**Hand-over after the customer visit: robotic lawn mower**

The customer is a consumer garden brand that has its machines made under contract. It wants a battery robotic lawn mower with a panoramic camera for town gardens. Its buyers refuse to bury a boundary wire, so the mower must find its way and avoid toys and pets by sight.

- Volume: 60,000 a year. It sells in the middle of the market, so cost matters, but it must not look or feel cheap.
- Cut: 220 mm wide. The owner sets the height by hand, without tools, over at least 35 to 70 mm. The uncut strip beside the body may be 100 mm at most.
- Work: a 400 m² lawn within a day, and slopes of 20 degrees.
- Supply: 18 V, 60 W on average, 1.1 hours on a charge.
- Size: at most 680 x 450 x 310 mm, to suit the brand's carton and garage. Mass: at most 12.5 kg, because one person carries it.
- Environment: it lives outdoors in sun and rain and gets hosed down. IP46.
- Charging: the brand's station is fixed. The mower drives in nose first. Two sprung jaws, 240 mm above the ground and 178 mm apart, each take a level contact 0.8 mm thick and give 21 V at 2.5 A.
- Safety: EN 50636-2-107. Hands and feet must not reach the blades. The mower must notice a knock and being lifted. One press from above stops it, and it stays stopped until someone releases it on purpose.
- Service: the owner changes the blades, and a workshop changes the battery.

The maker is a general appliance contractor. It has machining, board assembly, presses, moulding, die casting and final assembly, with the usual outside suppliers for motors, cells, rubber, springs, wire goods, plating, optics, extrusions and packaging.

The designer's answer:

Heights are above the ground. "Forward" is measured from the drive axle.

**1. What the lawn asks of the drive**

I plan on 11 kg, or 108 N. On 20 degrees the slope takes 108 × sin 20 = 37 N. With a rolling coefficient of 0.1, grass takes another 10 N. On wheels of 110 mm radius that is 47 × 0.11 / 2 = 2.6 N m each.

At 0.5 m/s a 220 mm cut covers 0.22 × 0.5 × 3,600 = about 400 m² an hour before overlap and turns. The 400 m² lawn then fits into a day with a recharge, so I need no more speed.

**2. Two driven wheels behind, two casters in front**

With the nose uphill, weight moves on to rear drive wheels, and two separate motors steer without a linkage. Four driven wheels would grip better. But two more gearmotors at 690 g each bring the mass to 12.4 kg against a limit of 12.5, before their wheel mounts.

Each 30 W motor gives 0.065 N m at 4,400 rpm. Through 100:1 at about 70 % efficiency that is 4.5 N m at 44 rpm, 1.7 times the need, and 0.51 m/s.

The wheel overhangs its two 6001 bearings. If the whole 108 N stands on one wheel, the outer bearing carries 108 × 38 / 14 = 293 N, a small part of its static rating of about 2,400 N. The bearings sit in a die-cast A380 flange, bored in one chucking so that both seats line up.

Each caster hangs on one bent 8 mm stainless rod. The full 108 N on one caster bends it to 108 × 42 / 50 = 91 MPa at the arm's upper corner, under half the 205 MPa yield of annealed 304, so the standing load needs no fork. A knock on a kerb too low for the bumper is still to be worked out. The rod can drop 8 mm in its bush. A magnet on top then leaves its Hall sensor, which reports a lift. The casters stay down when just the tail is raised, so an inertial sensor on the control board reports that.

**3. Where the blades go**

A disc under the axle would shorten the body. But the motors reach down to 89 mm and the housing below them to 70 mm, while the highest cut must pass 70 mm. So the disc sits 145 mm forward, where the housing floor rises to 129 mm. It stays on the centre line, which leaves 200 - 110 = 90 mm uncut on either side.

A rigid steel bar of 220 x 30 x 2 mm weighs 104 g and carries about 12 J at 2,250 rpm. Three swinging blades of 2.5 g carry about 0.6 J each and fold away from a stone, so I take those. The 60 W motor drives the disc directly through a keyed aluminium hub.

The shield's skirt rises and falls with the blades and ends 5 mm below them. Its front is a comb that lets grass in. Slots of 10 mm would stop a 12 mm test finger, but a small child's finger is thinner and would meet the blades. So the 32 slots are 5 mm wide, less than the 5.6 mm probe for such a finger; whether enough grass still gets in has to be tested.

The sides and the rear of the skirt are closed. With an open rear, only the distance from the tail, about 195 mm, would guard the blades at low cuts, and a hand reaches that far. The disc stands just far enough forward for the closed skirt to clear the housing by 2 mm.

**4. Setting the height through a sealed roof**

A notched lever needs a long slot in the top. A turning shaft needs only an O-ring, so the owner turns a knob.

The blade motor stands in a cup that slides in a slotted drum. A sleeve with two helical ramps lifts the cup by its lugs. The keypad and display occupy the deck from the disc's axis forward, so the knob stands 79 mm behind it, and gears of 35 and 70 teeth join the two. A 300 degree turn of the knob moves the cut by 50 mm, from 80 to 30.

The ramps rise at about 26.5 degrees, too steep to hold by themselves. The cutter's estimated 15 N turns the knob back with 15 × 50 / 5.24 = 143 N mm. A spring presses the knob gear on a rubber washer with 20 N at 23 mm radius. Even at a friction coefficient of 0.5 that holds 230 N mm.

A rubber bellows closes the gap between cup and floor.

**5. One dry box inside a wet skin**

Sealing the outer skin would mean sealing every button, lens and seam. Instead a PP-GF30 tub and lid form the dry box, and shell and deck only cover it. A sponge seal 5 mm high is squeezed to 3.3 mm by 15 screws. The panel board and display sit under the deck, inside a wall that stands on its own gasket on the lid. A membrane vent lets the box breathe.

**6. Seeing, docking and stopping**

The panoramic camera's glass starts at 266 mm. Its collar ends there, and the knob, the next highest thing on the deck, at 263, so nothing stands level with the lens. A fisheye camera and a lidar look ahead through one pane, which overhangs by 24 degrees to shed rain.

Nickel-plated brass strips on both sides of the head meet the station's jaws. Each strip is screwed down by its own tabs, and its lead has a separate tab.

The stop button carries two magnets, each with its own Hall circuit. A press, a broken wire or a lost supply cuts the high sides of all three motor bridges, until the OK key is pressed.

The bumper slides 5 mm against two springs and works two Hall sensors.

**7. How the pieces are made**

At 60,000 a year, tools pay for themselves.

- Shell and deck: moulded ASA, which keeps its colour in sun. Both are drawn straight; only the deck's contact windows need slides.
- Tub, lid, motor cup, shield and hatch: moulded PP-GF30, stiff and little affected by water. The tub has a slide on each side for the drive mounts.
- Bumper and tail cover: moulded PP, which takes knocks.
- Height sleeve and caster bushes: acetal, because they slide.
- Drive wheels: PP-GF30 moulded round a cold-formed steel insert, with a TPE tyre moulded on.
- Wheel shafts: turned, milled and ground stainless steel.
- Blades: stamped 420 stainless steel, hardened and ground.
- Camera bracket, contact strips and battery strap: stamped.
- Gaskets: cut from foam on steel-rule dies.
- Bought: motors, gearboxes, bearings, lip seals, O-rings, battery, cameras, lidar, display, keypad and standard fasteners.

**8. Leads**

The blade motor's lead lies in a coil that opens over the 50 mm of travel. Plugs from the head pass bare 16 mm holes in the lid; slit grommets then close round the leads. These leads lie in loops, so the top can be raised before it is unplugged.

**9. Assembly and service**

1. Screw the bench-built wheel drives into the tub.
2. Fit height sleeve, cutting unit, bellows, shield and disc hub.
3. Fit the knob gear, dot to dot with the sleeve, then its spring, the clips and the boards.
4. Build head, panel and stop button into the deck. Screw shell and deck to the lid from below, so no screws show on top.
5. Plug in the top and close the lid.
6. Push on the knob. Fit bumper, casters and tail cover.
7. Fit battery, strap and hatch, then the wheels, and last the disc with its blades.

Blades come off from below with one screw each. The battery is behind a hatch with six screws. To open the box, the knob and whatever covers the lid screws come off first.

**10. Check against the brief**

| Target | Verdict |
|---|---|
| 680 x 450 x 310 mm | Met: 600 x 400 x 276 |
| 12.5 kg | Planned at 11 kg; weigh the first build |
| Cut 220 mm | Met by the blades' circle; whether the comb lets enough grass in to be tested |
| Height 35 to 70 mm, by hand | Met: 30 to 80 |
| Strip of 100 mm | Met: 90 |
| 400 m² a day | Met by calculation: about 400 m² an hour, less overlap |
| 20 degrees | Torque met: 4.5 against 2.6 N m. Grip on wet grass to be tested |
| 18 V, 60 W, 1.1 h | 18 × 4 / 60 = 1.2 h with a new pack, but under 1.1 h once 9 % of its capacity is gone: fit larger cells, or ask the buyer whether new-pack time counts; the 60 W to be tested |
| Station | Met: strips at 240 mm, 0.8 thick, bare parts centred 178 mm apart |
| IP46 | To be tested; heat in the closed box under full sun to be worked out |
| EN 50636-2-107, knock, lift, stop | Hands: not met yet, the skirt must change (see below). The rest provided; all to be tested, above all a hand under the skirt's edge and a lift by the tail alone |
| Finding its way by sight | To be tested, also with toys and pets |
| Service | Met: one screw for each blade, a hatch for the battery |
| Middle price | Not costed; pieces, tools and assembly to be priced |

Weak spots, open unless a sum settles them:

- At the lowest cut the skirt runs 25 mm above the ground and catches higher roots. I have to ask the buyer whether that will do; if not, the lowest cut can rise to 35 mm.
- The skirt's edge stands 75 mm above the ground at the highest cut, only 5 mm below the blades. A hand fits under the bumper's 59 mm edge and meets them 90 mm in. So the skirt must reach further below the blades, or they must sit deeper inside it; then whether a hand comes up under it has to be tested all round.
- At the lowest cut only 38 mm of the cup is still guided. With 0.4 mm of total play, a blade tip can move 0.4 × 110 / 38 = 1.2 mm up or down. That keeps the lowest cut under 32 mm, within the 35 asked.
- The speaker holes are just over 1 mm wide, so a 1 mm wire can enter the head. It meets sealed modules there, but the solids rating rests on the inner box. Unless the test house takes that box as the enclosure, the holes and every other gap in the outer skin must shrink below 1 mm.
- At full speed the mower carries 1.4 J. Stopping that in 5 mm takes about 280 N, so the bumper senses a knock and hardly softens it. The controller therefore has to slow the mower to 0.2 m/s before anything that the cameras see, which would leave 0.22 J and about 44 N; that function isn't in the model yet. Whether they see it in time has to be tested.
- Only the front casters have lift sensors of their own. If someone raises just the tail, the controller stops the blades on the word of the inertial sensor; telling a raised tail from a 20 degree slope has to be tested. On level ground the axle rises 312 × sin 20 = 107 mm before the tilt passes that slope, so tilt alone is too late: unless the jolt of lifting gives it away, the drive wheels need lift sensors too.
- There is no parking brake. Switched off on a slope, the mower would have only gear drag to hold it. So that it cannot run into anyone, a relay for each wheel motor shorts the windings whenever the power is off; the creep that remains has to be measured.

To the buyer: the fine comb, the closed skirt, the inertial sensor and the relays all protect people, so the mower cannot be released until the skirt is changed and they are tested.

design.py (build123d, millimetres) builds the pieces and their assembly, and ends with product, the parts list, where each made piece names the folder of its shop programs. Its other words: bodies: what moves as one, the first standing still; joins: how the copies of a body hold; joints: a tree, each at 0 in the pose drawn; holds_by: the pair that keeps a setting, or hand, or load; lifted: off the floor for this move; stops: copies that meet at the end of a range; couples: gears, screws, belts and cables; followers: pushed along until they touch; rolls: how it runs on the floor; springs: their two ends; cables: drawn only; order: each copy with the way it comes from, and how far; show: about six seconds of the product at work; along: threaded on before the wire is fixed; yearly: how many are made in a year; spec: the ratings, loads, sizes and flows of such a product; drives: what moves each axis; unit: two parts of one bought reducer or screw. Part 1 of 4:

FILE: design.py
"""Robotic lawn mower with a panoramic camera: 600 x 400 x 276, 220 cut, 18 V.

The nose points to -y and the drive axle lies over y = 0. Large mouldings are drawn in the mower's own frame;
the pieces of a wheel drive have their z along the axle, measured from the mower's centre plane.
"""

import math
from functools import cache

from build123d import *


SIDES = (-1, 1)
WALL = 3
COVER_WALL = 2.5
TUB_WALL, LID_WALL, SHELL_WALL, BUMPER_WALL = 3.8, 3.3, 3.5, 4
DRAFT = 1
FINE_DRAFT = 0.6

# Axes
AXLE_Z = 110
WHEEL_R = 110
CASTER_X, SWIVEL_Y, TRAIL = 123, -337, 25
CASTER_R, CASTER_W = 46, 46
CASTER_DROP = 8
DISC_Y = -144.75
CUT_R, CUT_HIGH, CUT_LOW = 110, 80, 30
KNOB_TURN = 300
BUMPER_TRAVEL = 5
STOP_TRAVEL = 5.5

# Shell. A row: the crown on the centre line (y, z), the rail's crease, the flank's crease, the foot (x, y), and the bevel's bulge.
SHELL_FOOT_Z, SHELL_TAIL_Z, SHELL_LEAN = 132, 161, 4.5
LOFT_FLOOR = 116
SHELL_ROWS = [
    ((-443, 116), (158, -421, 116), (194, -356, 116), (195, -346), 8),
    ((-422.5, 144), (152, -399, 144), (187.5, -335, 141), (194, -322), 7),
    ((-399, 169), (147, -376, 172), (183, -313, 162), (193, -298), 6),
    ((-367, 194), (142, -349, 195), (179, -289, 181), (192, -273), 5),
    ((-333, 212), (136, -318, 213), (173, -259, 198), (192, -245), 4),
    ((-288, 229), (131, -279, 229), (166, -217, 215), (191, -210), 3),
    ((-236, 242), (126, -230, 242), (158, -171, 228), (190, -168), 2),
    ((-178, 250), (122, -176, 249.5), (151, -124, 237), (185, -124), 1.5),
    ((-110, 254), (119, -110, 253), (142, -69, 243), (173, -69), 1),
    ((-40, 254), (115, -40, 253.5), (131, -12, 245), (157, -12), 0.5),
    ((32, 254), (112, 32, 253.5), (121, 48, 246), (142, 48), 0.3),
    ((104, 254), (109, 104, 253.5), (114, 110, 247), (129, 110), 0.2),
    ((176, 254), (106, 176, 253.5), (110, 176, 247), (119, 176), 0.2),
]
SHELL_PLAN = [(91, -424, 270), (164, -397, 69), (188, -349, 104), (188, -128, 120), (138, 163.5, 0)]
ARCH_R, BROW_R = 126, 134
# The brow over a wheel. A row: angle from the front, its root (radius, x), x at the brow's rim, and its hollow.
BROW_ROWS = [(-4, 186, 184, 192, 1.5), (14, 184, 176, 188, 2), (32, 178, 164, 182, 2.5), (50, 166, 147, 175, 2.5), (68, 150, 130, 168, 1.5),
             (86, 141, 117, 161, 1), (104, 142, 112, 156, 1.5), (122, 154, 110, 152, 3.5), (140, 168, 110, 148, 5), (156, 172, 113, 146, 5), (172, 172, 117, 147, 5)]
DECK_PLAN = [(0, -369, 1200), (130, -358, 17), (127, -300, 600), (109, -140, 900), (101, 10, 900), (95, 180, 0)]
ARCH_TAB = [(-7, 238), (-5, 226), (5, 226), (7, 238)]
RAIL_FOOT = [(-380, 180), (-345, 189), (-315, 204), (-266, 222), (-212, 233), (-150, 238), *ARCH_TAB, (60, 238), (130, 235), (190, 235)]
ARCH_WALL_X, ARCH_WALL_L, ARCH_WALL_Z = 97, 110, 238
DECK_GAP, TAIL_WALL_Z = 0.75, 234
LID_LOW, LID_HIGH, NOSE_SEAT_Z, COLUMN_D = 174, 225, 190, 17
ARCH_POSTS = [(s * 113, y) for s in SIDES for y in (-50, 50)]
NOSE_POSTS = [(s * 137, -312) for s in SIDES]

# Deck. Shoulder rows: y, height on the centre line, height at the edge. Spine rows: y, half width, edge and crown heights.
SHOULDER_W = 138
SHOULDER_ROWS = [(-378, 185, 175), (-347, 205, 197), (-315, 219, 214), (-266, 235, 232), (-212, 243, 242), (-150, 246, 245.5),
                 (-80, 246.5, 246), (-10, 246.5, 246), (60, 245.5, 245), (115, 242, 241.5), (160, 236.5, 236)]
SPINE_ROWS = [(-400, 76.5, 249.3, 252.8), (-320, 75.5, 249.5, 253), (-240, 72, 249.5, 253), (-160, 69, 249.5, 253), (-80, 68, 249.5, 253),
              (0, 68, 249.5, 253), (60, 69, 248.5, 252), (115, 70, 245, 248.5), (160, 71, 238.5, 241)]
DECK_TAIL_Y, DECK_SEAM_Y = 153, -11
HEAD_W, HEAD_DRAFT, HEAD_FOOT_Z, HEAD_BROW_Z = 79.3, 2, 193, 243
HEAD_NOSE_Y, HEAD_FOOT_Y = -391, -366
SCOOP_PLAN = [(87, -347, 4), (121, -341, 9), (117, -280, 300), (107, -222, 5), (88, -222, 5)]
SCOOP_ROWS = [(-356, 193, 185), (-335, 204, 197), (-305, 217, 212), (-266, 231.5, 228.5), (-212, 241, 240)]
TRIM_T = 1.5
WELL_W, WELL_L, WELL_Z = 88, 76, 245
KNOB_D, GRIP_L, GRIP_W, KNOB_TOP = 52, 40, 14, 263
RAIN_Y, RAIN_X, RAIN_Z = -126, 8, 252
PANEL_W, PANEL_Y0, PANEL_Y1, PANEL_Z, PANEL_TILT = 80, -143, -227, 250.5, 3
KEY_PITCH, KEY_AT, DISPLAY_AT, DISPLAY_W, DISPLAY_L = 21, -20, -49, 56, 31
STOP_Y, STOP_W, STOP_L, STOP_TOP = -250, 78, 40, 261
STOP_FLOOR, STOP_LEG_X, STOP_MAGNET_X, STOP_DRAIN = 240, 29, 14, (33, -13)
STOP_GUIDE, STOP_LEG_Z, STOP_GUIDE_TOP = (9.6, 7), 234, 252.5
DOME_Y, COLLAR_D, COLLAR_Z, LENS_D, TOP_Z = -320, 54, 251.5, 38, 276
CONTACT_Y, CONTACT_L, CONTACT_Z, CONTACT_X, CONTACT_T, FIN_PLATE_Z = -347, 79, 240, 92.5, 0.8, 227
CONTACT_SCREW_X, CONTACT_SCREW_PITCH = 68, 44
BRACKET_Z, BRACKET_T, BRACKET_Y = 238, 2, -347
BRACKET_SCREWS = [(s * 25, DOME_Y + d) for s in SIDES for d in (-12, 12)]
DECK_POSTS = [(s * x, y) for s in SIDES for x, y in ((56, 95), (56, -110), (56, -284))]
PANEL_BOARD_Z, PANEL_BOARD_Y = 237, -207
PANEL_BOARD_HOLES = [(0, 42), (-13, -12), (13, -12)]
# A wall under the deck shuts panel board, display, keypad tail and rain pins in; it stands on a gasket in a channel of the lid, which is open inside it
PANEL_ROOM = [(19, -266, 2.5), (19, -213, 4), (35, -213, 4), (35, -117, 4)]
PANEL_WALL, PANEL_WALL_Z, PANEL_GASKET, PANEL_CHANNEL_Z, PANEL_OPENING, LID_TONGUE = 1.8, 226.5, (5, 4), 223.8, (26, 20), (52, 76, 6, 0, -235)

# Bumper. A station: its foot (x, y), the crease's height, its top (x, y).
BUMPER_FOOT_Z, BUMPER_TOP_Z, BUMPER_LEAN = 59, 129, 4
BUMPER_STATIONS = [((0, -440), 108, (0, -421)), ((35, -439.3), 108, (34, -420.3)), ((70, -437.2), 108, (67, -418.2)), ((98, -434.5), 107.5, (93, -415.5)),
                   ((119, -431.4), 102, (113, -412.3)), ((139, -426.5), 92, (131, -407.5)), ((159, -417), 86, (148, -399)), ((178, -400), 86, (164, -384)),
                   ((192, -378), 86, (176, -365)), ((198.5, -356), 86, (182, -345)), ((200, -334), 86, (183.5, -326))]
BUMPER_END = [(-106, 55), (-110, 99.5), (-124, 99.5), (-128.5, 133)]
BUMPER_STEP = [(-100, 70), (-100, 99), (-179, 99), (-200, 82), (-200, 70)]
MOUTH = [(121, 57, 0), (106, 74, 14)]
GRILLE = [(131, 57, 0), (98, 94, 22)]
BUMPER_DECK = [(0, -324, 0), (92, -324, 6), (92, -384, 10), (146, -380, 25), (170, -335, 30), (170, -246, 8), (104, -240, 5), (104, -214, 5), (170, -206, 8), (170, -80, 0)]
RIB_PITCH, TOOTH_PITCH, TOOTH_COUNT, TOOTH_DEPTH = 6, 24, 9, 20
FLOOR_Z = 129.4
POST_Z = BUMPER_TOP_Z - BUMPER_WALL - 0.3
BUMPER_POSTS = [(s * x, y) for s in SIDES for x, y in ((113, -226), (78, -353))]
SPRING_X, SPRING_Y, SPRING_L, SPRING_D, SPRING_Z = 22, -352, 26, 8, 124.6
BUMP_MAGNETS = [(s * 52, -345) for s in SIDES]

# Screws for plastics: thread, pilot hole, clearance hole, boss
SMALL, MEDIUM, LARGE, HEAVY = (2.2, 1.75, 2.5, 5), (2.9, 2.3, 3.3, 6.4), (3.5, 2.8, 4, 7.6), (4.2, 3.35, 4.6, 9)

# Tail cover
TAIL_PLAN = [(0, 160.5, 0), (115, 160.5, 10), (122, 138, 14), (141, 123, 6), (141, 80, 0)]
TAIL_SLOPE = ((160, 113), (112, 91))
TAIL_FIELD = (186, 27, 139)
TAIL_POSTS = [(s * 62, 118.5) for s in SIDES]

# Drive wheel, along the axle
TYRE_IN, TYRE_OUT, TYRE_R, RIM_R, LUGS = 147, 185, 100, 96, 20
WEB_Z, HUB_SEAT_Z, HUB_HEX = 170, 178, 10
INSERT_HEX, INSERT_D, INSERT_FLANGE_D, INSERT_Z, INSERT_BORE = 18, 20, 24, (161, 164, 181), 6.5
COVER_R, COVER_TOP, COVER_SEAT_Z, FAN_R, FAN_APEX, FAN_ANGLE, FAN_DEPTH = 86, 195, 186, 80, (-2, 15), 58, 7
FAN_RIDGES, FAN_RIDGE_R, FAN_RIDGE_PITCH, FAN_RIDGE_H = 20, 28, 2.5, 0.4
HOOKS, HOOK_W, HOOK_BARB = 6, 10, 0.7

# Caster
STEM_D, STEM_BEND, STEM_ARM_X, STEM_ARM_Z = 8, 10, 34, 98
AXLE_TAP, STEM_TAP, AXLE_END, STEM_COLLAR = 12, 10, 19.3, (12, 1.5)
STEM_TOP, BUSH_Z, BUSH_SEAT_Z, BUSH_TOP, BUSH_D, TOWER_BORE = 144, 111, 114, 136, 14, 18.8
CASTER_SEAT, CASTER_SEAM, CASTER_SCREW_R, CASTER_RECESS_R = 12, 13.5, 20, 16
BUSH_SCREWS = [polar(17, a) for a in (120, 300)]

# Height gears
MODULE, RING_TEETH, KNOB_TEETH = 1.5, 70, 35
KNOB_Y = DISC_Y + MODULE * (RING_TEETH + KNOB_TEETH) / 2
KNOB_HUB_D, KNOB_NECK_D, KNOB_NECK_Z = 16, 15, 233
TONGUE = [(-4, -4.5, 0.8), (4, -4.5, 0.8), (4, 4.5, 3.6), (-4, 4.5, 3.6)]  # a D, so that the knob goes on one way only

# Sensor head
FACE_FOOT, FACE_BROW = (-364.5, 193), (-388, 246)
WINDOW_W, WINDOW_H, WINDOW_Z, WINDOW_T = 87, 51, 221.5, 1.5
LENS_Z, FISHEYE_X, LIDAR_X, EMITTER_X = 223, -17, 8, 22
LENS_TIP_Y = -374.8  # half a millimetre behind the leaning pane
LENSES, MODULE_L = [(FISHEYE_X, 15), (LIDAR_X, 8.5), (EMITTER_X, 4.5)], 14  # each barrel's x and diameter, and the length of a module behind it
HOOD_WALL, LENS_GASKET, LENS_GASKET_GAP = 1.5, (60, 23, 4), 2.6
LENS_GASKET_HOLES = [(x, round(0.96 * d, 1)) for x, d in LENSES]  # under size, to grip the barrels
CHEEK_X, CHEEK_Z, CHEEK_HOLE, CHEEK_PITCH, CHEEK_COUNT, CHEEK_SEAM_X = 60, 221, 1.25, (2.25, 4), (9, 8), 45.5
FACE_SCREWS = [(s * 40, z) for s in SIDES for z in (205, 226)]
MODULE_SCREWS = [(x, 219) for x in (-26, -8, 5, 25)]

# Tub and lid
TUB_PLAN = [(0, 130, 0), (85, 130, 20), (126, 85, 20), (126, -268, 20), (150, -292, 15), (150, -347, 15), (128, -368, 15), (0, -368, 0)]
KEEL_PLAN = [(0, -28, 0), (30, -28, 60), (74, -49, 20), (170, -49, 0), (170, 108, 0), (0, 108, 0)]
DOME_PLAN = [(0, 120, 0), (78, 120, 15), (106, 89, 15), (106, -224, 20), (0, -224, 0)]
TUB_DRAFT, KEEL_Z, EAR_Z, TONGUE_Z, GROOVE_Z = 1.2, 70, 154, 160, 163.3
FLOOR_TOP = FLOOR_Z + TUB_WALL
EARS = [(0, -376.5, 270), *((s * x, y, 90 - s * (90 - way)) for s in SIDES for x, y, way in
                            ((45, 138.5, 90), (111.8, 113.2, 42.3), (134.5, 58, 0), (134.5, -58, 0), (134.5, -190, 0), (158.5, -319, 0), (102, -376.5, -90)))]
GUARD_R, GUARD_Z, GUARD_TOOTH_Z, GUARD_TOOTH_PITCH = 118.5, 75, 66, 26.8
GROMMETS, GROMMET_HOLE, VENT_AT = [(0, -338), (66, -246)], 16, (-66, -246)
POST_SEATS = [(*at, z) for spots, z in ((ARCH_POSTS + DECK_POSTS, LID_HIGH), (NOSE_POSTS, NOSE_SEAT_Z)) for at in spots]
# One post in the middle locates the shell, and one the deck; the other screws float 0.6 each way, and a sealing washer under each head shuts its hole
LOCATING_POSTS, POST_HOLES, POST_SEAL = (ARCH_POSTS[0], DECK_POSTS[1]), (3.7, 4.7), (3.6, 8, 1.2)
# Cable clips by bore: the places of their screws
CLIPS = {6: [(s * 104, y) for s in SIDES for y in (-170, -112)], 8: [(70, -158)], 4: [(-70, -124)]}
CLIP_Z, CLIP_T, CLIP_REACH = 153.5, 1, 7

# Battery bay: five 21700 cells in series with their protection board
BAY_Y, BAY_MOUTH, BAY_POCKET, BAY_LEDGE_Z, BAY_ROOF_Z, PACK = 64, (146, 48), (104, 44), 76, 143, (101, 41, 65)
HATCH_SCREWS = [(x, BAY_Y + s * 33) for x in (-70, 0, 70) for s in SIDES]
STRAP_X, STRAP_W, STRAP_T = 62, 16, 1.2
SOCKET_AT, SOCKET_SIZE, SOCKET_Z, SOCKET_SEAT_Z, SOCKET_EAR = (34, 76), (16, 8), (135, 160), 153.5, 12.5
GASKET_T, GASKET_GAP, GASKET_W = 2.5, 1.7, 5

# Wheel drive, along the axle
MOTOR_D, MOTOR_Z, GEARBOX_Z, GEAR_FACE_Z, MOUNT_Z, NOSE_Z = 42, 18, 68, 121, 134.5, 153
SPIGOT_D, FLANGE_W, FLANGE_T, WHEEL_RATIO = 60, 72, 4, 100
MOUNT_SCREWS, GEARBOX_SCREWS = ([polar(r, 45 + 90 * k) for k in range(4)] for r in (40, 25))
SHAFT_D, SHAFT_Z, SHAFT_HEX_Z, BEARING_Z, SEAL_Z = 12, 110, (122, 160), (124, 138), 147.5
JOURNAL_D = SHAFT_D + 0.01  # m5, for two 6001 bearings

# Cutting unit, drawn at its highest
CUP_D, CUP_NOSE_Z, CUP_Z, CUP_FLOOR, CUP_TOP, LUG_D, LUG_Z, LEAD_NOTCH_Z = 68, 99.8, 103, 107, 217, 8, 197, 204
BLADE_MOTOR_D, BLADE_MOTOR_L, MOTOR_TAP = 54, 56, 10
MOTOR_SPIGOT, BLADE_SEAL = (17.9, 1.8), (10, 18, 4)  # the motor is centred in the bore of its lip seal
BLADE_SEAL_Z = CUP_FLOOR - MOTOR_SPIGOT[1] - BLADE_SEAL[2]
MOTOR_SCREWS, SHIELD_SCREWS = ([polar(20, start + 120 * k) for k in range(3)] for start in (0, 60))
BLADE_L, BLADE_W, BLADE_T, BLADE_EYE, BLADE_BEVEL = 35, 18, 0.6, 8.4, 20
PIVOT_R = round(math.sqrt(CUT_R ** 2 - (BLADE_W / 2) ** 2) - BLADE_L + BLADE_EYE)
DISC_D, DISC_Z, DISC_SEAT_Z, HUB_D, HUB_Z, HUB_FLANGE_Z, HUB_TOP = 190, CUT_HIGH + 1, 89, 44, 86, 96, 99
DISC_SCREWS, PIVOTS = ([polar(r, start + 120 * k) for k in range(3)] for r, start in ((15, 60), (PIVOT_R, 0)))
SHIELD_Z, SHIELD_RIM_Z = 99.3, 93
SKIRT_R, SKIRT_WALL, SKIRT_Z = 115.4, 2.4, CUT_HIGH - 5
SKIRT_SLOTS, SKIRT_SLOT_W, SKIRT_PITCH = 32, 5, 4.5
RING_SCREWS = [polar(66, 60 * k) for k in range(6)]
MOTOR_SEALS, SEAL_CORD, SEAL_GROOVE = (48, 26), 1.5, (2.2, 1.15)
GEAR_Z, GEAR_TOP, SLEEVE_TOP, SLEEVE_PLAY, KNOB_SEAL_Z = 134, 141.5, 201.6, 0.7, 217

# Boards: centre, size, holes, and the plugs on them
BOARD_T = 1.6
CONTROL_AT, CONTROL_SIZE = (0, 5, 153.5), (160, 110)
INERTIAL_SIZE, RELAY_SIZE, RELAYS = (3, 2.5, 0.9), (29, 12.7, 15.7), [(s * 22, 10) for s in SIDES]
CONTROL_HOLES = [(s * 45, y) for s in SIDES for y in (-49, 48)]
CONTROL_RESTS = [((78, -48), (78, -26)), ((53, 43), (79, 43))]  # ribs that bear the push on the plugs along each side
CONTROL_PLUGS = {"battery": (33, 46), "thermistor": (58, 49), "left motor": (-72, 26), "right motor": (72, 26), "blade motor": (-72, -22), "charger": (72, -2), "panel": (73, -36),
                 "computer": (0, -49), "left lift": (-33, -49), "left bump": (-19, -49), "right bump": (19, -49), "right lift": (33, -49)}
COMPUTER_AT, COMPUTER_SIZE, MODULE_SIZE = (0, -272, 140), (100, 88), (19, 19, 1.4)
COMPUTER_HOLES = [(s * 27, d * 21) for s in SIDES for d in SIDES]
COMPUTER_PLUGS = {"fisheye": (-17, -38), "panorama": (0, -38), "lidar": (17, -38), "speaker": (36, -38), "control": (0, 37), "antenna": (-43, 0)}
HALL_SIZE, HALL_HOLES, HALL_PLUG = (38, 16), [(-16, 0), (16, 0)], (7.5, 4.2)
TOWER_TOP, LIFT_BOARD_Z, BUMP_BOARD_Z = 153.4, 156.5, 137.5
PANEL_BOARD_SIZE = (36, 114)
PANEL_PLUGS = {"control": (0, -26), "keypad": (0, 52.4), "display": (-14.2, 15), "rain": (13, 53.2)}


def tan(degrees):
    return math.tan(math.radians(degrees))


def polar(r, degrees, x=0, y=0):
    return x + r * math.cos(math.radians(degrees)), y + r * math.sin(math.radians(degrees))


def both(half):
    """The corners of a symmetric outline, from those at x >= 0."""
    return [*half, *((-c[0], *c[1:]) for c in reversed(half) if c[0])]


def oblong(w, length, r=0, x=0, y=0):
    return [(x + a * w / 2, y + b * length / 2, r) for a, b in ((-1, -1), (1, -1), (1, 1), (-1, 1))]


def outline(corners, z=0, grow=0):
    """A closed wire at height z through corners (x, y, radius), moved outward by grow."""
    if sum(a[0] * b[1] - a[1] * b[0] for a, b in zip(corners, [*corners[1:], corners[0]])) < 0:
        corners = corners[::-1]
    spots, bends = [Vector(c[0], c[1], z) for c in corners], []
    for k, (corner, p) in enumerate(zip(corners, spots)):
        a, b = (p - spots[k - 1]).normalized(), (spots[(k + 1) % len(spots)] - p).normalized()
        turn = math.atan2(a.cross(b).Z, a.dot(b))
        p += Vector(a.Y + b.Y, -a.X - b.X) * (grow / (1 + a.dot(b)))
        r = max(corner[2] + grow * math.copysign(1, turn), 0.3) if len(corner) > 2 and corner[2] else 0
        run = r * abs(math.tan(turn / 2))
        bends.append((p - a * run, p + (b - a).normalized() * (r / math.cos(turn / 2) - r), p + b * run) if r else (p,))
    edges = []
    for bend, following in zip(bends, [*bends[1:], bends[0]]):
        edges += [Edge.make_three_point_arc(*bend)] if len(bend) > 1 else []
        edges.append(Edge.make_line(bend[-1], following[0]))
    return Wire(edges)


def prism(corners, z0, z1, grow=0, draft=DRAFT):
    """The outline at z0, drawn to z1; it narrows on the way by the draft, or widens if that is negative."""
    if not draft:
        return Solid.extrude(Face(outline(corners, z0, grow)), (0, 0, z1 - z0))
    return Solid.make_loft([outline(corners, z0, grow), outline(corners, z1, grow - abs(z1 - z0) * tan(draft))], ruled=True)


def across(corners, x0=-260, x1=260):
    """A side profile (y, z, radius), drawn straight along x."""
    return Plane.YZ * prism(corners, x0, x1, draft=0)


def along(corners, y0, y1, draft=0):
    """A front profile (x, z, radius), drawn along y."""
    return Plane.XZ * prism(corners, -y0, -y1, draft=draft)


def peg(at, z0, z1, d, draft=FINE_DRAFT):
    """A round boss or hole at (x, y), d across at z0, that narrows toward z1."""
    base = Plane((*at, z0), x_dir=(1, 0, 0), z_dir=(0, 0, math.copysign(1, z1 - z0)))
    return Solid.make_cone(d / 2, d / 2 - abs(z1 - z0) * tan(draft), abs(z1 - z0), base) if draft else Solid.make_cylinder(d / 2, abs(z1 - z0), base)


def rod(at, z0, z1, d):
    return peg(at, z0, z1, d, 0)


def rib(a, b, z0, z1, t=1.8):
    """A rib from a to b, t thick at its root z0."""
    side = Vector(a[1] - b[1], b[0] - a[0]).normalized() * (t / 2)
    return prism([(p[0] + s * side.X, p[1] + s * side.Y) for p, s in ((a, 1), (a, -1), (b, -1), (b, 1))], z0, z1, draft=FINE_DRAFT)


def turned(profile, at=(0, 0)):
    """A profile (radius, z, corner radius) revolved about the upright through (x, y)."""
    return Pos(*at) * Solid.revolve(Plane.XZ * Face(outline(profile)), 360, Axis.Z)


def flipped(shape):
    return shape.mirror(Plane.YZ)


def bow(a, b, lift):
    """A smooth edge from a to b whose middle stands off by the vector lift."""
    return Edge.make_spline([a, (a + b) / 2 + lift, b], parameters=[0, 1, 2])


# ---------------------------------------------------------------- shell

def shell_body(wall):
    """The top, bevels and flanks of the shell, or the room that lies wall inside them."""
    grid = [[Vector(0, *crown), Vector(rail), Vector(flank), Vector(*foot, LOFT_FLOOR)] for crown, rail, flank, foot, _ in SHELL_ROWS]
    sections = []
    for k, row in enumerate(grid):
        run = [b - a for a, b in zip(grid[max(k - 1, 0)], grid[min(k + 1, len(grid) - 1)])]
        normal = lambda strip, at: (row[strip + 1] - row[strip]).cross(run[at]).normalized()
        mitre = lambda a, b: (a + b) / (1 + a.dot(b))
        outward = [Vector(1, 0, 0).cross(run[0]).normalized(), mitre(normal(0, 1), normal(1, 1)), mitre(normal(1, 2), normal(2, 2)), Vector(1.05, 0, 0)]
        level = lambda v: Vector(v.X, v.Y, 0) if k == 0 else Vector(v.X, 0, v.Z) if k == len(grid) - 1 else v
        crown, rail, flank, foot = (p - level(n) * wall - Vector(0, 0, wall * (k == 0 or p is row[3])) for p, n in zip(row, outward))
        mirrored = lambda v: Vector(-v.X, v.Y, v.Z)
        quarter = Vector(0.72 * rail.X, crown.Y + 0.33 * (rail.Y - crown.Y), crown.Z + 0.33 * (rail.Z - crown.Z))
        bulge = level(normal(1, 1) + normal(1, 2)).normalized() * SHELL_ROWS[k][4]
        belly = Vector(min((flank - foot).length / 40, 2) * (k > 0), 0, 0)
        sections.append(Wire([
            Edge.make_spline([mirrored(rail), mirrored(quarter), crown, quarter, rail], parameters=[0, 0.28, 1, 1.72, 2]),
            bow(rail, flank, bulge), bow(flank, foot, belly), Edge.make_line(foot, mirrored(foot)),
            bow(mirrored(foot), mirrored(flank), mirrored(belly)), bow(mirrored(flank), mirrored(rail), mirrored(bulge))]))
    return Solid.make_loft(sections)


def brow_body(wall):
    """The flare over the right wheel; it runs on past the arch and the shell's side, which trim it."""
    sections = []
    for angle, root_r, root_x, rim_x, hollow in BROW_ROWS:
        spot = lambda r, x: Vector(x, *polar(r, 180 - angle, 0, AXLE_Z))
        root, rim = spot(root_r, root_x), spot(BROW_R, rim_x)
        way = (rim - root).normalized()
        out = spot(1, 0) - spot(0, 0)
        out = (out + Vector(1, 0, 0) - way * way.dot(out + Vector(1, 0, 0))).normalized()
        sunk, beyond = out * -wall, (way * (rim - root).length + out * 4 * hollow).normalized() * 16
        face = Edge.make_spline([root + sunk, (root + rim) / 2 - out * hollow + sunk, rim + sunk, rim + beyond + sunk], parameters=[0, 0.5, 1, 1.33])
        corners = [face @ 1, spot(80 - wall, rim_x + 4), spot(80 - wall, 80 - wall), spot(root_r - 6 - 2 * wall, 80 - wall), face @ 0]
        sections.append(Wire([face, *(Edge.make_line(a, b) for a, b in zip(corners, corners[1:]))]))
    return Solid.make_loft(sections)


def shell_skin(wall):
    with BuildPart() as skin:
        add(shell_body(wall))
        add(brow := brow_body(wall))
        add(flipped(brow))
        add(prism(both(SHELL_PLAN), LOFT_FLOOR + 8 - wall, 270, (SHELL_FOOT_Z - LOFT_FLOOR - 8 + wall) * tan(SHELL_LEAN) - wall, SHELL_LEAN), mode=Mode.INTERSECT)
    return skin.part


FACE_LEAN = math.degrees(math.atan2(FACE_FOOT[0] - FACE_BROW[0], FACE_BROW[1] - FACE_FOOT[1]))


def face_y(z, depth=0):
    """The head's leaning face at height z, or a plane that lies depth behind it."""
    return FACE_FOOT[0] - (z - FACE_FOOT[1]) * tan(FACE_LEAN) + depth / math.cos(math.radians(FACE_LEAN))


def face_slab(front, back):
    return across([(face_y(180, front), 180), (face_y(260, front), 260), (face_y(260, back), 260), (face_y(180, back), 180)])


def deck_opening():
    """The opening for the deck, with a chamfer for the foot of the head."""
    foot = face_slab(-0.4, 12) & prism(oblong(2 * HEAD_W + 1.4, 40, y=HEAD_FOOT_Y), 182, 205, draft=-DRAFT)
    return prism(both(DECK_PLAN), 270, 170, 0.4, FINE_DRAFT) + foot


@cache
def make_shell():
    posts = [(ARCH_POSTS, LID_HIGH, 24.5), (NOSE_POSTS, NOSE_SEAT_Z, 21)]
    with BuildPart() as room:
        add(shell_skin(SHELL_WALL))
        rail_wall = prism(both(DECK_PLAN), 270, 170, COVER_WALL + 1, 1.3) & across([*RAIL_FOOT, (190, 265), (-380, 265)])
        add([rail_wall, *(peg(at, z, z + depth + 16, LARGE[3], -FINE_DRAFT) for spots, z, depth in posts for at in spots)], mode=Mode.SUBTRACT)
    with BuildPart() as shell:
        add(shell_skin(0))
        lower_edge = across([(-460, 100), (-460, SHELL_FOOT_Z), (0, SHELL_FOOT_Z), (121, SHELL_TAIL_Z - 8, 8), (150, SHELL_TAIL_Z), (200, SHELL_TAIL_Z), (200, 100)])
        arches = [Plane.YZ * rod((0, AXLE_Z), s * (ARCH_POSTS[-1][0] + 5), s * 220, 2 * ARCH_R) for s in SIDES]
        add([lower_edge + arches, deck_opening() - across([(142, 160), (200, 160), (200, TAIL_WALL_Z), (142, TAIL_WALL_Z)])], mode=Mode.SUBTRACT)
        add([room.part, *(peg(at, z - 1, z + depth, LARGE[1]) for spots, z, depth in posts for at in spots)], mode=Mode.SUBTRACT)
    return shell.part


# ---------------------------------------------------------------- deck

def crowned(rows, drop=0, floor=160):
    """All that lies under a crowned surface through rows (y, centre height, edge height), sunk by drop."""
    sections = []
    for k, (y, centre, edge) in enumerate(rows):
        a, b = rows[max(k - 1, 0)], rows[min(k + 1, len(rows) - 1)]
        sink = drop * math.hypot(1, (b[2] - a[2]) / (b[0] - a[0]))
        corners = [Vector(SHOULDER_W, y, edge - sink), Vector(SHOULDER_W, y, floor), Vector(-SHOULDER_W, y, floor), Vector(-SHOULDER_W, y, edge - sink)]
        sections.append(Wire([bow(corners[3], corners[0], Vector(0, 0, centre - edge)), *(Edge.make_line(p, q) for p, q in zip(corners, corners[1:]))]))
    return Solid.make_loft(sections)


def spine_body(wall):
    """The raised middle of the deck, which runs on as the sensor head."""
    sections = []
    for y, half, edge, crown in SPINE_ROWS:
        brink, slope = Vector(half - 0.35 * wall, y, edge - wall), Vector(20, 0, -16)
        corners = [brink, brink + slope, Vector(brink.X + slope.X, y, 170)]
        corners += [Vector(-p.X, y, p.Z) for p in reversed(corners)]
        sections.append(Wire([bow(corners[-1], brink, Vector(0, 0, crown - edge)), *(Edge.make_line(p, q) for p, q in zip(corners, corners[1:]))]))
    front = [(-398, 175), (-398, 258)] if wall else [(face_y(180), 180), (face_y(HEAD_FOOT_Z + 2.5), HEAD_FOOT_Z + 2.5), (HEAD_FOOT_Y - 1, HEAD_FOOT_Z + 2.5), (HEAD_NOSE_Y, HEAD_BROW_Z), (HEAD_NOSE_Y + 0.8, 258)]
    with BuildPart() as spine:
        add(Solid.make_loft(sections))
        add(prism(oblong(2 * HEAD_W, 700, y=-120), 172, 262, (HEAD_FOOT_Z - 172) * tan(HEAD_DRAFT) - wall, HEAD_DRAFT), mode=Mode.INTERSECT)
        add(across([*front, (DECK_TAIL_Y - 4 - wall, 258), (DECK_TAIL_Y + 2 - wall, front[0][1])]), mode=Mode.INTERSECT)
    return spine.part


def scoop(grow, drop):
    """The room over the floor of the right scoop."""
    return prism(SCOOP_PLAN, 250, 180, grow + 1, 2) - crowned(SCOOP_ROWS, drop)


PANEL = Pos(0, PANEL_Y0, PANEL_Z) * Rot(PANEL_TILT, 0, 0)
PANEL_L = PANEL_Y0 - PANEL_Y1
PANEL_BOARD_SCREWS = [(x, PANEL_BOARD_Y + y) for x, y in PANEL_BOARD_HOLES]
CONTACT_SCREWS = [(s * CONTACT_SCREW_X, CONTACT_Y + d * CONTACT_SCREW_PITCH / 2) for s in SIDES for d in SIDES]


def deck_pockets(wall):
    """Knob well, rain pad, panel, stop button and collar seat; with a wall, the swellings that they make underneath."""
    return [prism(oblong(WELL_W - 4, WELL_L - 4, 7, y=KNOB_Y), WELL_Z - wall, 258, wall * 0.8, -14),
            prism(oblong(PANEL_W - 2, 31, 4, y=RAIN_Y + 3), RAIN_Z - 1 - wall, 258, wall * 0.9, -8),
            PANEL * prism(oblong(PANEL_W, PANEL_L + 6, 6, y=-PANEL_L / 2 - 3), -wall, 14, wall * 0.9, -6),
            prism(oblong(STOP_W + 3, STOP_L + 1.6, 7.5, y=STOP_Y), STOP_FLOOR - wall, 258, wall, -2),
            peg((0, DOME_Y), COLLAR_Z - wall, 258, COLLAR_D + 0.4 + 2 * wall, -3)]


def stop_guides(z0, z1, wall):
    """The walls round the stop button's legs."""
    return [prism(oblong(*STOP_GUIDE, 3.2, s * STOP_LEG_X, STOP_Y), z0, z1, wall, FINE_DRAFT) for s in SIDES]


def stop_slots():
    """They hold the button upright lengthwise; sideways they flare from a waist, so that a push on one end rocks it and does not bind."""
    width, length = STOP_GUIDE
    section = lambda x, z, w: outline(oblong(w, length + 2 * abs(z - STOP_FLOOR) * tan(FINE_DRAFT), 3.2, x, STOP_Y), z)
    return [Solid.make_loft([section(s * STOP_LEG_X, z, w) for z, w in ((STOP_LEG_Z, width - 1.2), (STOP_FLOOR, length + 0.1), (STOP_GUIDE_TOP, width))], ruled=True) for s in SIDES]


def contact_window(side, x0=70, x1=90):
    return Plane.YZ * prism(oblong(CONTACT_SCREW_PITCH + 14.4, 3.8, 1, CONTACT_Y, CONTACT_Z), side * x0, side * x1, draft=-DRAFT)


@cache
def deck_without_windows():
    posts = [*(([at], LID_HIGH, 245 if at[1] > 0 else 248, LARGE) for at in DECK_POSTS), (BRACKET_SCREWS, BRACKET_Z + BRACKET_T, 249.8, MEDIUM),
             (CONTACT_SCREWS, CONTACT_Z + CONTACT_T / 2, 247.6, SMALL), (PANEL_BOARD_SCREWS, PANEL_BOARD_Z, 243.5, SMALL)]
    rain = [(s * RAIN_X, RAIN_Y) for s in SIDES]
    seam = along(both([(0, 255.6, 660), (68, 249), (68, 262)]), DECK_SEAM_Y - 2, DECK_SEAM_Y + 2) & prism(oblong(128, 0.8, y=DECK_SEAM_Y), 248, 256, draft=-3)
    panel_wall = prism(both(PANEL_ROOM), PANEL_WALL_Z, 256, PANEL_WALL, -FINE_DRAFT) - prism(both(PANEL_ROOM), PANEL_WALL_Z, 256, draft=FINE_DRAFT)
    with BuildPart() as room:
        add(crowned(SHOULDER_ROWS, COVER_WALL, 155))
        add([swelling := scoop(COVER_WALL, TRIM_T + COVER_WALL), flipped(swelling)], mode=Mode.SUBTRACT)
        add(spine_body(COVER_WALL))
        add([*deck_pockets(COVER_WALL), *(peg(at, z, 256, screw[3], -FINE_DRAFT) for spots, z, _, screw in posts for at in spots),
             *(peg(at, RAIN_Z - 8, 252, 7, -DRAFT) for at in rain), *stop_guides(STOP_FLOOR, STOP_LEG_Z, 2), panel_wall], mode=Mode.SUBTRACT)
    with BuildPart() as deck:
        add(crowned(SHOULDER_ROWS))
        add(prism(both(DECK_PLAN), 170, 270, -DECK_GAP, 0), mode=Mode.INTERSECT)
        add([hollow := scoop(0, TRIM_T), flipped(hollow), across([(DECK_TAIL_Y + 1.5, 230), (DECK_TAIL_Y, 250), (200, 250), (200, 150), (DECK_TAIL_Y + 1.5, 150)])], mode=Mode.SUBTRACT)
        add(spine_body(0))
        well, pad, *pockets = deck_pockets(0)
        add([well, pad - prism(oblong(29, 12, 5.8, y=RAIN_Y), RAIN_Z - 1.5, RAIN_Z, draft=10), *pockets, seam], mode=Mode.SUBTRACT)
        add([*stop_guides(STOP_FLOOR - 1, STOP_GUIDE_TOP, 1.9), peg((0, STOP_Y), STOP_FLOOR - 1, STOP_FLOOR + 2, 7.6, 3)])
        # The height scale: eleven ticks, 5 mm of cut apart
        ticks = [Pos(0, KNOB_Y) * Rot(0, 0, k * KNOB_TURN / 10) * prism(oblong(0.9, 4, y=KNOB_D / 2 + 4), WELL_Z - 0.4, WELL_Z + 1, draft=-10) for k in range(11)]
        openings = [peg((0, KNOB_Y), WELL_Z + 1, WELL_Z - 4, KNOB_HUB_D + 0.8, 2), peg((0, DOME_Y), COLLAR_Z + 1, COLLAR_Z - 4, LENS_D + 0.8, 2),
                    PANEL * prism(oblong(DISPLAY_W + 1.2, DISPLAY_L + 1.2, 3, y=DISPLAY_AT), 1, -4, draft=6), PANEL * prism(oblong(12, 3.4, 1, y=-6), 1, -4, draft=6),
                    *stop_slots(), *(peg((s * STOP_DRAIN[0], STOP_Y + STOP_DRAIN[1]), STOP_FLOOR + 1, STOP_FLOOR - 4, 3.5, DRAFT) for s in SIDES),
                    *(rod(at, RAIN_Z + 1, RAIN_Z - 9, 2.94) for at in rain)]
        pilots = [peg(at, z - 1, top, screw[1]) for spots, z, top, screw in posts for at in spots]
        add([room.part, *ticks, *openings, *pilots], mode=Mode.SUBTRACT)
    return deck.part


@cache
def make_deck():
    with BuildPart() as deck:
        add(deck_without_windows())
        add([contact_window(s, 72) for s in SIDES], mode=Mode.SUBTRACT)
    return deck.part


@cache
def make_right_scoop_trim():
    with BuildPart() as trim:
        add(crowned(SCOOP_ROWS))
        add(prism([(99.5, -350), (104.5, -350), (98, -232), (97, -232)], 245, 185, draft=-DRAFT) & crowned(SCOOP_ROWS, -1.4, 170))
        add(prism(SCOOP_PLAN, 250, 180, 0.7, 2), mode=Mode.INTERSECT)
        add(crowned(SCOOP_ROWS, TRIM_T - 0.05, 150), mode=Mode.SUBTRACT)
    return trim.part


def make_left_scoop_trim():
    with BuildPart() as trim:
        add(make_right_scoop_trim())
        mirror(about=Plane.YZ, mode=Mode.REPLACE)
    return trim.part


def panel_gasket_outline(side):
    """The gasket's outer (1) or inner (-1) edge; the panel's wall stands on its middle."""
    grow = (PANEL_WALL + side * PANEL_GASKET[0]) / 2
    return both([(x + grow, y + grow * way, r + grow * turn) for (x, y, r), way, turn in zip(PANEL_ROOM, (-1, -1, -1, 1), (1, -1, 1, 1))])


def make_panel_gasket():
    """Closed-cell foam, a little wider than its channel in the lid, which grips it; the wall squeezes it by a third."""
    with BuildPart() as gasket:
        add(prism(panel_gasket_outline(1), 0, PANEL_GASKET[1], draft=0))
        add(prism(panel_gasket_outline(-1), 0, PANEL_GASKET[1], draft=0), mode=Mode.SUBTRACT)
    return gasket.part


# ---------------------------------------------------------------- bumper

def bumper_body(wall):
    """The bumper's two bands, or the room inside them; the wall thickens behind the grille."""
    feet = [Vector(*foot) for foot, _, _ in BUMPER_STATIONS]
    levels = [], [], []
    for k, (_, crease_z, top) in enumerate(BUMPER_STATIONS):
        way = Vector(1, 0) if k == 0 else Vector(0, 1) if k == len(feet) - 1 else (feet[k + 1] - feet[k - 1]).normalized()
        inward, rise = Vector(-way.Y, way.X), crease_z - BUMPER_FOOT_Z
        backing = 0.4 + rise * (tan(BUMPER_LEAN) - tan(1.6)) if wall and feet[k].X < GRILLE[0][0] else 0
        levels[0].append(feet[k] + inward * (wall + backing) + Vector(0, 0, BUMPER_FOOT_Z - wall / 3))
        levels[1].append(feet[k] + inward * (wall + rise * tan(BUMPER_LEAN)) + Vector(0, 0, crease_z - wall / 3))
        levels[2].append(Vector(*top, BUMPER_TOP_Z - wall) + inward * (wall * 0.55))
    sections = []
    for half in levels:
        points = [Vector(-p.X, p.Y, p.Z) for p in half[:0:-1]] + half
        tails = [Vector(p.X, -100 + wall, p.Z) for p in (points[-1], points[0])]
        steps = [0.0]
        for a, b in zip(feet, feet[1:]):
            steps.append(steps[-1] + (b - a).length)
        nose = Edge.make_spline(points, [Vector(0, -1, 0), Vector(0, 1, 0)], parameters=[-s for s in steps[:0:-1]] + steps, scale=False)
        sections.append(Wire([nose, *(Edge.make_line(a, b) for a, b in zip([points[-1], *tails], [*tails, points[0]]))]))
    return Solid.make_loft(sections, ruled=True)


def nose_y(x, z):
    """Where the bumper's lower band lies, across its mouth."""
    return BUMPER_STATIONS[0][0][1] + x * x / 1700 + (z - BUMPER_FOOT_Z) * tan(BUMPER_LEAN)


def bumper_step(wall):
    """The lower band runs on higher beside the cutting disc."""
    half = BUMPER_STATIONS[-1][0][0] - wall
    band = prism(oblong(2 * half, 300, y=-150), BUMPER_FOOT_Z - wall / 3, 110, draft=BUMPER_LEAN)
    return band & across([(y + wall * (1 if y > -150 else 0.4), z - wall * (z > 75)) for y, z in BUMPER_STEP])


def spring_trough(side, wall=0):
    """Long enough to take the free spring and the tub's tab behind it."""
    return prism(oblong(SPRING_D + 0.8, SPRING_L + 10, 0, side * SPRING_X, SPRING_Y + 5), SPRING_Z - SPRING_D / 2 - 0.1 - wall, BUMPER_TOP_Z + 2, wall - 0.04, -FINE_DRAFT)

@cache
def make_bumper():
    spots = [(k - TOOTH_COUNT // 2) * TOOTH_PITCH for k in range(TOOTH_COUNT)]
    teeth = [rib((x, -450), (x, nose_y(x, BUMPER_FOOT_Z) + TOOTH_DEPTH), BUMPER_TOP_Z, 50, 3.9) for x in spots]
    slots = [(k + 0.5) * RIB_PITCH for k in range(-21, 21)]
    grooves = [prism([(x + d, nose_y(x + d, z) + deep) for d, z, deep in ((-2.3, 56, -1), (2.3, 56, -1), (1.15, 94, 2), (-1.15, 94, 2))], 56, 96, draft=FINE_DRAFT) for x in slots]
    with BuildPart() as room:
        add([bumper_body(BUMPER_WALL), bumper_step(BUMPER_WALL)])
        add([*teeth, *(spring_trough(s, 2) for s in SIDES), *(peg(at, BUMPER_TOP_Z - 5.5, BUMPER_TOP_Z, 12, -DRAFT) for at in BUMP_MAGNETS),
             *(rib((s * x, -430), (s * x, -331), BUMPER_TOP_Z, 117, 2) for s in SIDES for x in (36, 66, 89)),
             *(rib((s * 122, y), (s * 200, y), BUMPER_TOP_Z, 117, 2) for s in SIDES for y in (-218, -235))], mode=Mode.SUBTRACT)
    with BuildPart() as bumper:
        add([bumper_body(0), bumper_step(0)])
        add([across([*BUMPER_END, (-80, 133), (-80, 55)]), prism(both(BUMPER_DECK), BUMPER_TOP_Z + 1, BUMPER_TOP_Z - 6, draft=-2),
             *(spring_trough(s) for s in SIDES), *(rod(at, BUMPER_TOP_Z - 3.2, BUMPER_TOP_Z + 1, 7.94) for at in BUMP_MAGNETS),
             *(prism(oblong(9.4, 8.1 + BUMPER_TRAVEL, 3.5, x, y - BUMPER_TRAVEL / 2), BUMPER_TOP_Z - 5, BUMPER_TOP_Z + 1, draft=-FINE_DRAFT) for x, y in BUMPER_POSTS)], mode=Mode.SUBTRACT)
        add(peg(EARS[0][:2], BUMPER_TOP_Z - 5, BUMPER_TOP_Z + 1, 9, -DRAFT), mode=Mode.SUBTRACT)  # a way for the driver to the lid's front screw
        add([room.part, along(both(MOUTH), -460, -405).cut(*teeth), *(Compound(grooves) & along(both(GRILLE), -460, -405)).solids()], mode=Mode.SUBTRACT)
    return bumper.part


# ---------------------------------------------------------------- tail cover

def tail_field(reach=10):
    return along(oblong(*TAIL_FIELD[:2], 3, 0, TAIL_FIELD[2]), 158.2, 158.2 + reach, -3)


@cache
def tail_without_field():
    (y0, z0), (y1, z1) = TAIL_SLOPE
    slope = (z0 - z1) / (y0 - y1)
    under = lambda y, lift=0: (y, z1 + slope * (y - y1) + lift)
    ridges = [under(y + d, lift) for y in (122, 130, 138, 146) for d, lift in ((0, 0), (2.5, -1), (4, 0))]
    with BuildPart() as room:
        add(prism(both(TAIL_PLAN), SHELL_TAIL_Z + 4, 75, 0.2 - WALL, 3))
        add(across([under(70, WALL * 1.1), under(170, WALL * 1.1), (170, 170), (70, 170)]), mode=Mode.INTERSECT)
        add([peg(at, FLOOR_Z, 85, 12.4, -DRAFT) for at in TAIL_POSTS], mode=Mode.SUBTRACT)
    with BuildPart() as tail:
        add(prism(both(TAIL_PLAN), SHELL_TAIL_Z, 80, draft=3))
        add(across([under(y1 - 1), *ridges, under(170), (170, SHELL_TAIL_Z - 0.5), (150, SHELL_TAIL_Z - 0.5), (121, SHELL_TAIL_Z - 8.5), (y1, SHELL_TAIL_Z - 8.5)]), mode=Mode.INTERSECT)
        add([peg(at, FLOOR_Z, 100, 12.4, -DRAFT) for at in TAIL_POSTS])
        add(room.part, mode=Mode.SUBTRACT)
        add([peg(at, FLOOR_Z - 2.5, 85, 7.8, -DRAFT) for at in TAIL_POSTS] + [peg(at, FLOOR_Z + 1, FLOOR_Z - 3, LARGE[2], -DRAFT) for at in TAIL_POSTS], mode=Mode.SUBTRACT)
    return tail.part


def make_tail_cover():
    with BuildPart() as tail:
        add(tail_without_field())
        add(tail_field(), mode=Mode.SUBTRACT)
    return tail.part


# ---------------------------------------------------------------- drive wheel

def hexagon(flats):
    return [polar(flats / math.sqrt(3), 60 * k) for k in range(6)]


def round_about(shape, count, start=0):
    return [shape.rotate(Axis.Z, start + 360 * k / count, transform=True) for k in range(count)]


def insert_body():
    """The wheel insert's flange and its hexagon, which takes 4.5 N m from the hub at 5 MPa."""
    return rod((0, 0), *INSERT_Z[:2], INSERT_FLANGE_D), prism(hexagon(INSERT_HEX), *INSERT_Z[1:], draft=0) & rod((0, 0), *INSERT_Z[1:], INSERT_D)


def make_wheel_insert():
    """A parallel socket for the shaft's hexagon. The wheel screw clamps its floor to the shaft, metal on metal; its flange and the washer trap the hub."""
    with BuildPart() as insert:
        add(insert_body())
        add([prism(hexagon(HUB_HEX), INSERT_Z[0], HUB_SEAT_Z, draft=0), rod((0, 0), *INSERT_Z[::2], INSERT_BORE)], mode=Mode.SUBTRACT)
    return insert.part


@cache
def hub_without_pocket():
    foot, top = INSERT_Z[1:]
    spoke = [(0, foot + 0.5), (15, foot + 0.5), (29, 157), (RIM_R, 157), (RIM_R, TYRE_OUT), (COVER_R + 2, TYRE_OUT), (COVER_R + 2, WEB_Z + 1), (0, WEB_Z + 1)]
    with BuildPart() as hub:
        # Web, the well for the cover, side wall and rim
        add(turned([(7, WEB_Z), (COVER_R + 3.4, WEB_Z, 1), (COVER_R + 3.8, TYRE_OUT - 1.5, 1), (RIM_R - 3.4, TYRE_OUT - 1.5, 1), (RIM_R - 2.7, TYRE_IN + 1), (RIM_R, TYRE_IN + 1),
                    (RIM_R - 0.5, TYRE_OUT + 0.3), (COVER_R + 1.2, TYRE_OUT + 2.5), (COVER_R + 0.8, WEB_Z + 4), (7, WEB_Z + 4)]))
        add(turned([(0, top - 0.1), (13, top - 0.1), (13.2, WEB_Z + 1), (13, foot), (0, foot)]))
        add(round_about(rib((8, 0), (RIM_R - 2, 0), TYRE_OUT - 1, 158, 2.6) & along(spoke, -5, 5), 12, 15))
        add(turned([(47, WEB_Z + 1), (49.4, WEB_Z + 1), (49.2, 159), (47.2, 159)]))
        add(round_about(rib((COVER_R - 12, 0), (COVER_R + 2, 0), WEB_Z + 1, COVER_SEAT_Z, 2.2), HOOKS, 30))
        add(round_about(rib((8, 0), (30, 0), WEB_Z + 1, HUB_SEAT_Z + 1, 2.2), 6, 30))
        window = prism(oblong(10, HOOK_W + 1.4, 0, COVER_R - 1), WEB_Z - 1, WEB_Z + 5, draft=-DRAFT) & peg((0, 0), WEB_Z - 1, WEB_Z + 5, 2 * COVER_R + 0.85, -DRAFT)
        add(round_about(window, HOOKS), mode=Mode.SUBTRACT)
    return hub.part


@cache
def make_wheel_hub():
    with BuildPart() as hub:
        add(hub_without_pocket())
        add(insert_body()[1], mode=Mode.SUBTRACT)
    return hub.part


@cache
def make_tyre():
    middle = (TYRE_IN + TYRE_OUT) / 2
    lug = [(TYRE_R - 1, -4.2), (WHEEL_R, -1.1, 0.8), (WHEEL_R, 1.1, 0.8), (TYRE_R - 1, 4.2)]
    with BuildPart() as tyre:
        add(turned([(RIM_R, TYRE_IN + 1), (RIM_R - 0.5, TYRE_OUT + 0.3), (TYRE_R - 1, TYRE_OUT - 0.6), (TYRE_R - 0.4, TYRE_OUT - 1.2), (TYRE_R, middle), (TYRE_R - 0.4, TYRE_IN + 1.6), (TYRE_R - 1, TYRE_IN + 1)]))
        add(round_about(prism(lug, middle, TYRE_OUT - 1.5, draft=FINE_DRAFT), LUGS))
        add(round_about(prism(lug, middle, TYRE_IN + 2, draft=FINE_DRAFT), LUGS, 180 / LUGS))
    return tyre.part


def cover_dome(wall):
    return turned([(0, COVER_TOP - wall), (40, COVER_TOP - wall, 300), (COVER_R - 0.9 - wall, COVER_TOP - 2.4 - wall, 0 if wall else 3.5), (COVER_R - wall, COVER_SEAT_Z - wall), (0, COVER_SEAT_Z - wall)])


def cover_fan(wall):
    """One of the three fans, which deepen toward the rim and have fine ridges across."""
    floor = lambda r: COVER_TOP - 0.3 - FAN_DEPTH * (r - 14) / (FAN_R - 14) - wall
    radii = [FAN_RIDGE_R + k * FAN_RIDGE_PITCH / 2 for k in range(2 * FAN_RIDGES)]
    ridges = [] if wall else [(r, floor(r) + FAN_RIDGE_H * (k % 2)) for k, r in enumerate(radii)]
    dish = turned([(5, floor(14) + 0.1), (14, floor(14)), *ridges, (FAN_R - 1.5 + wall * 0.7, floor(FAN_R)), (FAN_R + 1.5 + wall * 0.7, COVER_TOP + 1), (5, COVER_TOP + 1)])
    sector = [(*FAN_APEX, 2), *(polar(120, s * FAN_ANGLE / 2, *FAN_APEX) for s in SIDES)]
    return dish & prism(sector, COVER_TOP - 12, COVER_TOP + 2, wall - 1, -8)


@cache
def make_wheel_cover():
    hook = turned([(COVER_R - 1.8, COVER_SEAT_Z), (COVER_R, COVER_SEAT_Z), (COVER_R + 0.3, WEB_Z - 0.05), (COVER_R + 0.45 + HOOK_BARB, WEB_Z - 0.05),
                   (COVER_R + 0.4 + HOOK_BARB, WEB_Z - 0.7), (COVER_R - 0.3, WEB_Z - 3.5), (COVER_R - 1.3, WEB_Z - 3.5)])
    with BuildPart() as room:
        add(cover_dome(2.2))
        add(round_about(cover_fan(2), 3), mode=Mode.SUBTRACT)
    with BuildPart() as cover:
        add(cover_dome(0))
        add(room.part, mode=Mode.SUBTRACT)
        add(round_about(cover_fan(0), 3), mode=Mode.SUBTRACT)
        add(round_about(hook & prism(oblong(20, HOOK_W, 0, COVER_R), COVER_SEAT_Z + 2, WEB_Z - 4, draft=FINE_DRAFT), HOOKS))
    return cover.part


# ---------------------------------------------------------------- caster

CASTER_SCREWS = [polar(CASTER_SCREW_R, 120 * k + 5) for k in range(3)]


def caster_cup(rim):
    """A side of a caster wheel with the tube that seats a 608 bearing; rim: the rest of its tread."""
    half = CASTER_W / 2
    return turned([(CASTER_R - 0.75, half - 0.8, 8), (CASTER_RECESS_R, half), (CASTER_RECESS_R - 0.4, half - 1), (11.15, half - 1), (10.955, CASTER_SEAT + 7), (10.955, CASTER_SEAT), (9, CASTER_SEAT), (8.8, 0),
                   (11.6, 0), (11.8, CASTER_SEAT - 3), (13.7, CASTER_SEAT - 1.5), (13.9, half - WALL, 1), (CASTER_R - 1 - WALL, half - 0.8 - WALL, 5), *rim])


@cache
def make_caster_cap():
    with BuildPart() as cap:
        add(caster_cup([(CASTER_R - 3.7, CASTER_SEAM - 2), (CASTER_R - 2.5, CASTER_SEAM - 2), (CASTER_R - 2.4, CASTER_SEAM), (CASTER_R - 0.5, CASTER_SEAM)]))
        add([peg(at, 0, CASTER_W / 2 - 2, 8.6, -FINE_DRAFT) for at in CASTER_SCREWS])
        add([peg(at, 2.5, CASTER_W, 5.7, -FINE_DRAFT) for at in CASTER_SCREWS] + [peg(at, -1, 3, MEDIUM[2], -DRAFT) for at in CASTER_SCREWS], mode=Mode.SUBTRACT)
    return cap.part


@cache
def make_caster_wheel():
    with BuildPart() as wheel:
        add(caster_cup([(CASTER_R - 3.3, 2.2 - CASTER_SEAM), (CASTER_R - 2.05, 2.2 - CASTER_SEAM), (CASTER_R - 1.95, -CASTER_SEAM), (CASTER_R - 0.5, -CASTER_SEAM), (CASTER_R, 0)]))
        add([peg((x, -y), 0, CASTER_W / 2 - 2, MEDIUM[3], -FINE_DRAFT) for x, y in CASTER_SCREWS])
        add([peg((x, -y), -1, CASTER_W / 2 - WALL, MEDIUM[1]) for x, y in CASTER_SCREWS], mode=Mode.SUBTRACT)
    return wheel.part


def stem_path(side):
    """The corners of a caster stem, from the end of its axle to its top; the swivel is the z axis."""
    return [Vector(-side * AXLE_END, TRAIL, CASTER_R), Vector(side * STEM_ARM_X, TRAIL, CASTER_R), Vector(side * STEM_ARM_X, 0, STEM_ARM_Z), Vector(0, 0, STEM_ARM_Z), Vector(0, 0, STEM_TOP)]


def caster_stem(side):
    corners = stem_path(side)
    with BuildPart() as stem:
        with BuildLine():
            FilletPolyline(*corners, radius=STEM_BEND)
        with BuildSketch(Plane(corners[0], z_dir=(side, 0, 0))):
            Circle(STEM_D / 2)
        sweep()
        add([Plane(corners[0], z_dir=(side, 0, 0)) * rod((0, 0), 0, AXLE_TAP, 4), rod((0, 0), STEM_TOP, STEM_TOP - STEM_TAP, 3)], mode=Mode.SUBTRACT)
    return stem.part


def make_right_caster_stem():
    return caster_stem(1)


def make_left_caster_stem():
    return caster_stem(-1)


def make_stem_collar():
    with BuildPart() as collar:
        with BuildSketch():
            Circle(STEM_COLLAR[0] / 2)
            Circle(STEM_D / 2, mode=Mode.SUBTRACT)
        extrude(amount=STEM_COLLAR[1])
    return collar.part


def make_caster_bush():
    """Six ribs carry a knock on the caster straight into the tub's tower."""
    with BuildPart() as bush:
        add(prism([(*polar(r, a), 4) for r, a in ((27, 120), (14.5, 210), (27, 300), (14.5, 30))], BUSH_SEAT_Z, BUSH_Z, draft=2))
        add(peg((0, 0), BUSH_SEAT_Z, BUSH_TOP, BUSH_D))
        add(round_about(rib((5, 0), (10, 0), BUSH_SEAT_Z, BUSH_TOP - 1, 2.6) & peg((0, 0), BUSH_SEAT_Z, BUSH_TOP, TOWER_BORE - 0.2), 6))
        add(turned([(0, BUSH_Z), (4.6, BUSH_Z), (4.1, BUSH_Z + 0.5), (4.35, BUSH_TOP), (0, BUSH_TOP)]), mode=Mode.SUBTRACT)
        add([peg(at, BUSH_SEAT_Z + 1, BUSH_Z - 1, MEDIUM[2], -DRAFT) for at in BUSH_SCREWS], mode=Mode.SUBTRACT)
    return bush.part


# ---------------------------------------------------------------- sensor head and controls

def window_frame(grow):
    return along(oblong(WINDOW_W + 2 * grow, WINDOW_H + 2 * grow, 1 + grow, 0, WINDOW_Z), -392, -355, FINE_DRAFT)


def on_face(x, z):
    """A place on the head's face, with its z pointing inward."""
    return Pos(x, face_y(z), z) * Rot(FACE_LEAN - 90, 0, 0)


def lengthwise(shape):
    """Turns a shape drawn along z to lie along y; its y becomes the height."""
    return Plane((0, 0, 0), x_dir=(1, 0, 0), z_dir=(0, -1, 0)) * shape


MODULE_FRONT_Y = BRACKET_Y - BRACKET_T - MODULE_L
HOOD_Y = MODULE_FRONT_Y - LENS_GASKET_GAP


def lens_openings(wall):
    """The mask's three openings; with a wall, the hoods behind them, whose floors bear on the lens gasket."""
    floor = HOOD_Y - HOOD_WALL + wall
    return [along(oblong(26 + 2 * wall, 17.5 + 2 * wall, 6 + wall, FISHEYE_X, LENS_Z), -385, floor, FINE_DRAFT),
            *(lengthwise(peg((x, LENS_Z), 385, -floor, d + 2 * wall)) for x, d in ((LIDAR_X, 12), (EMITTER_X, 8)))]
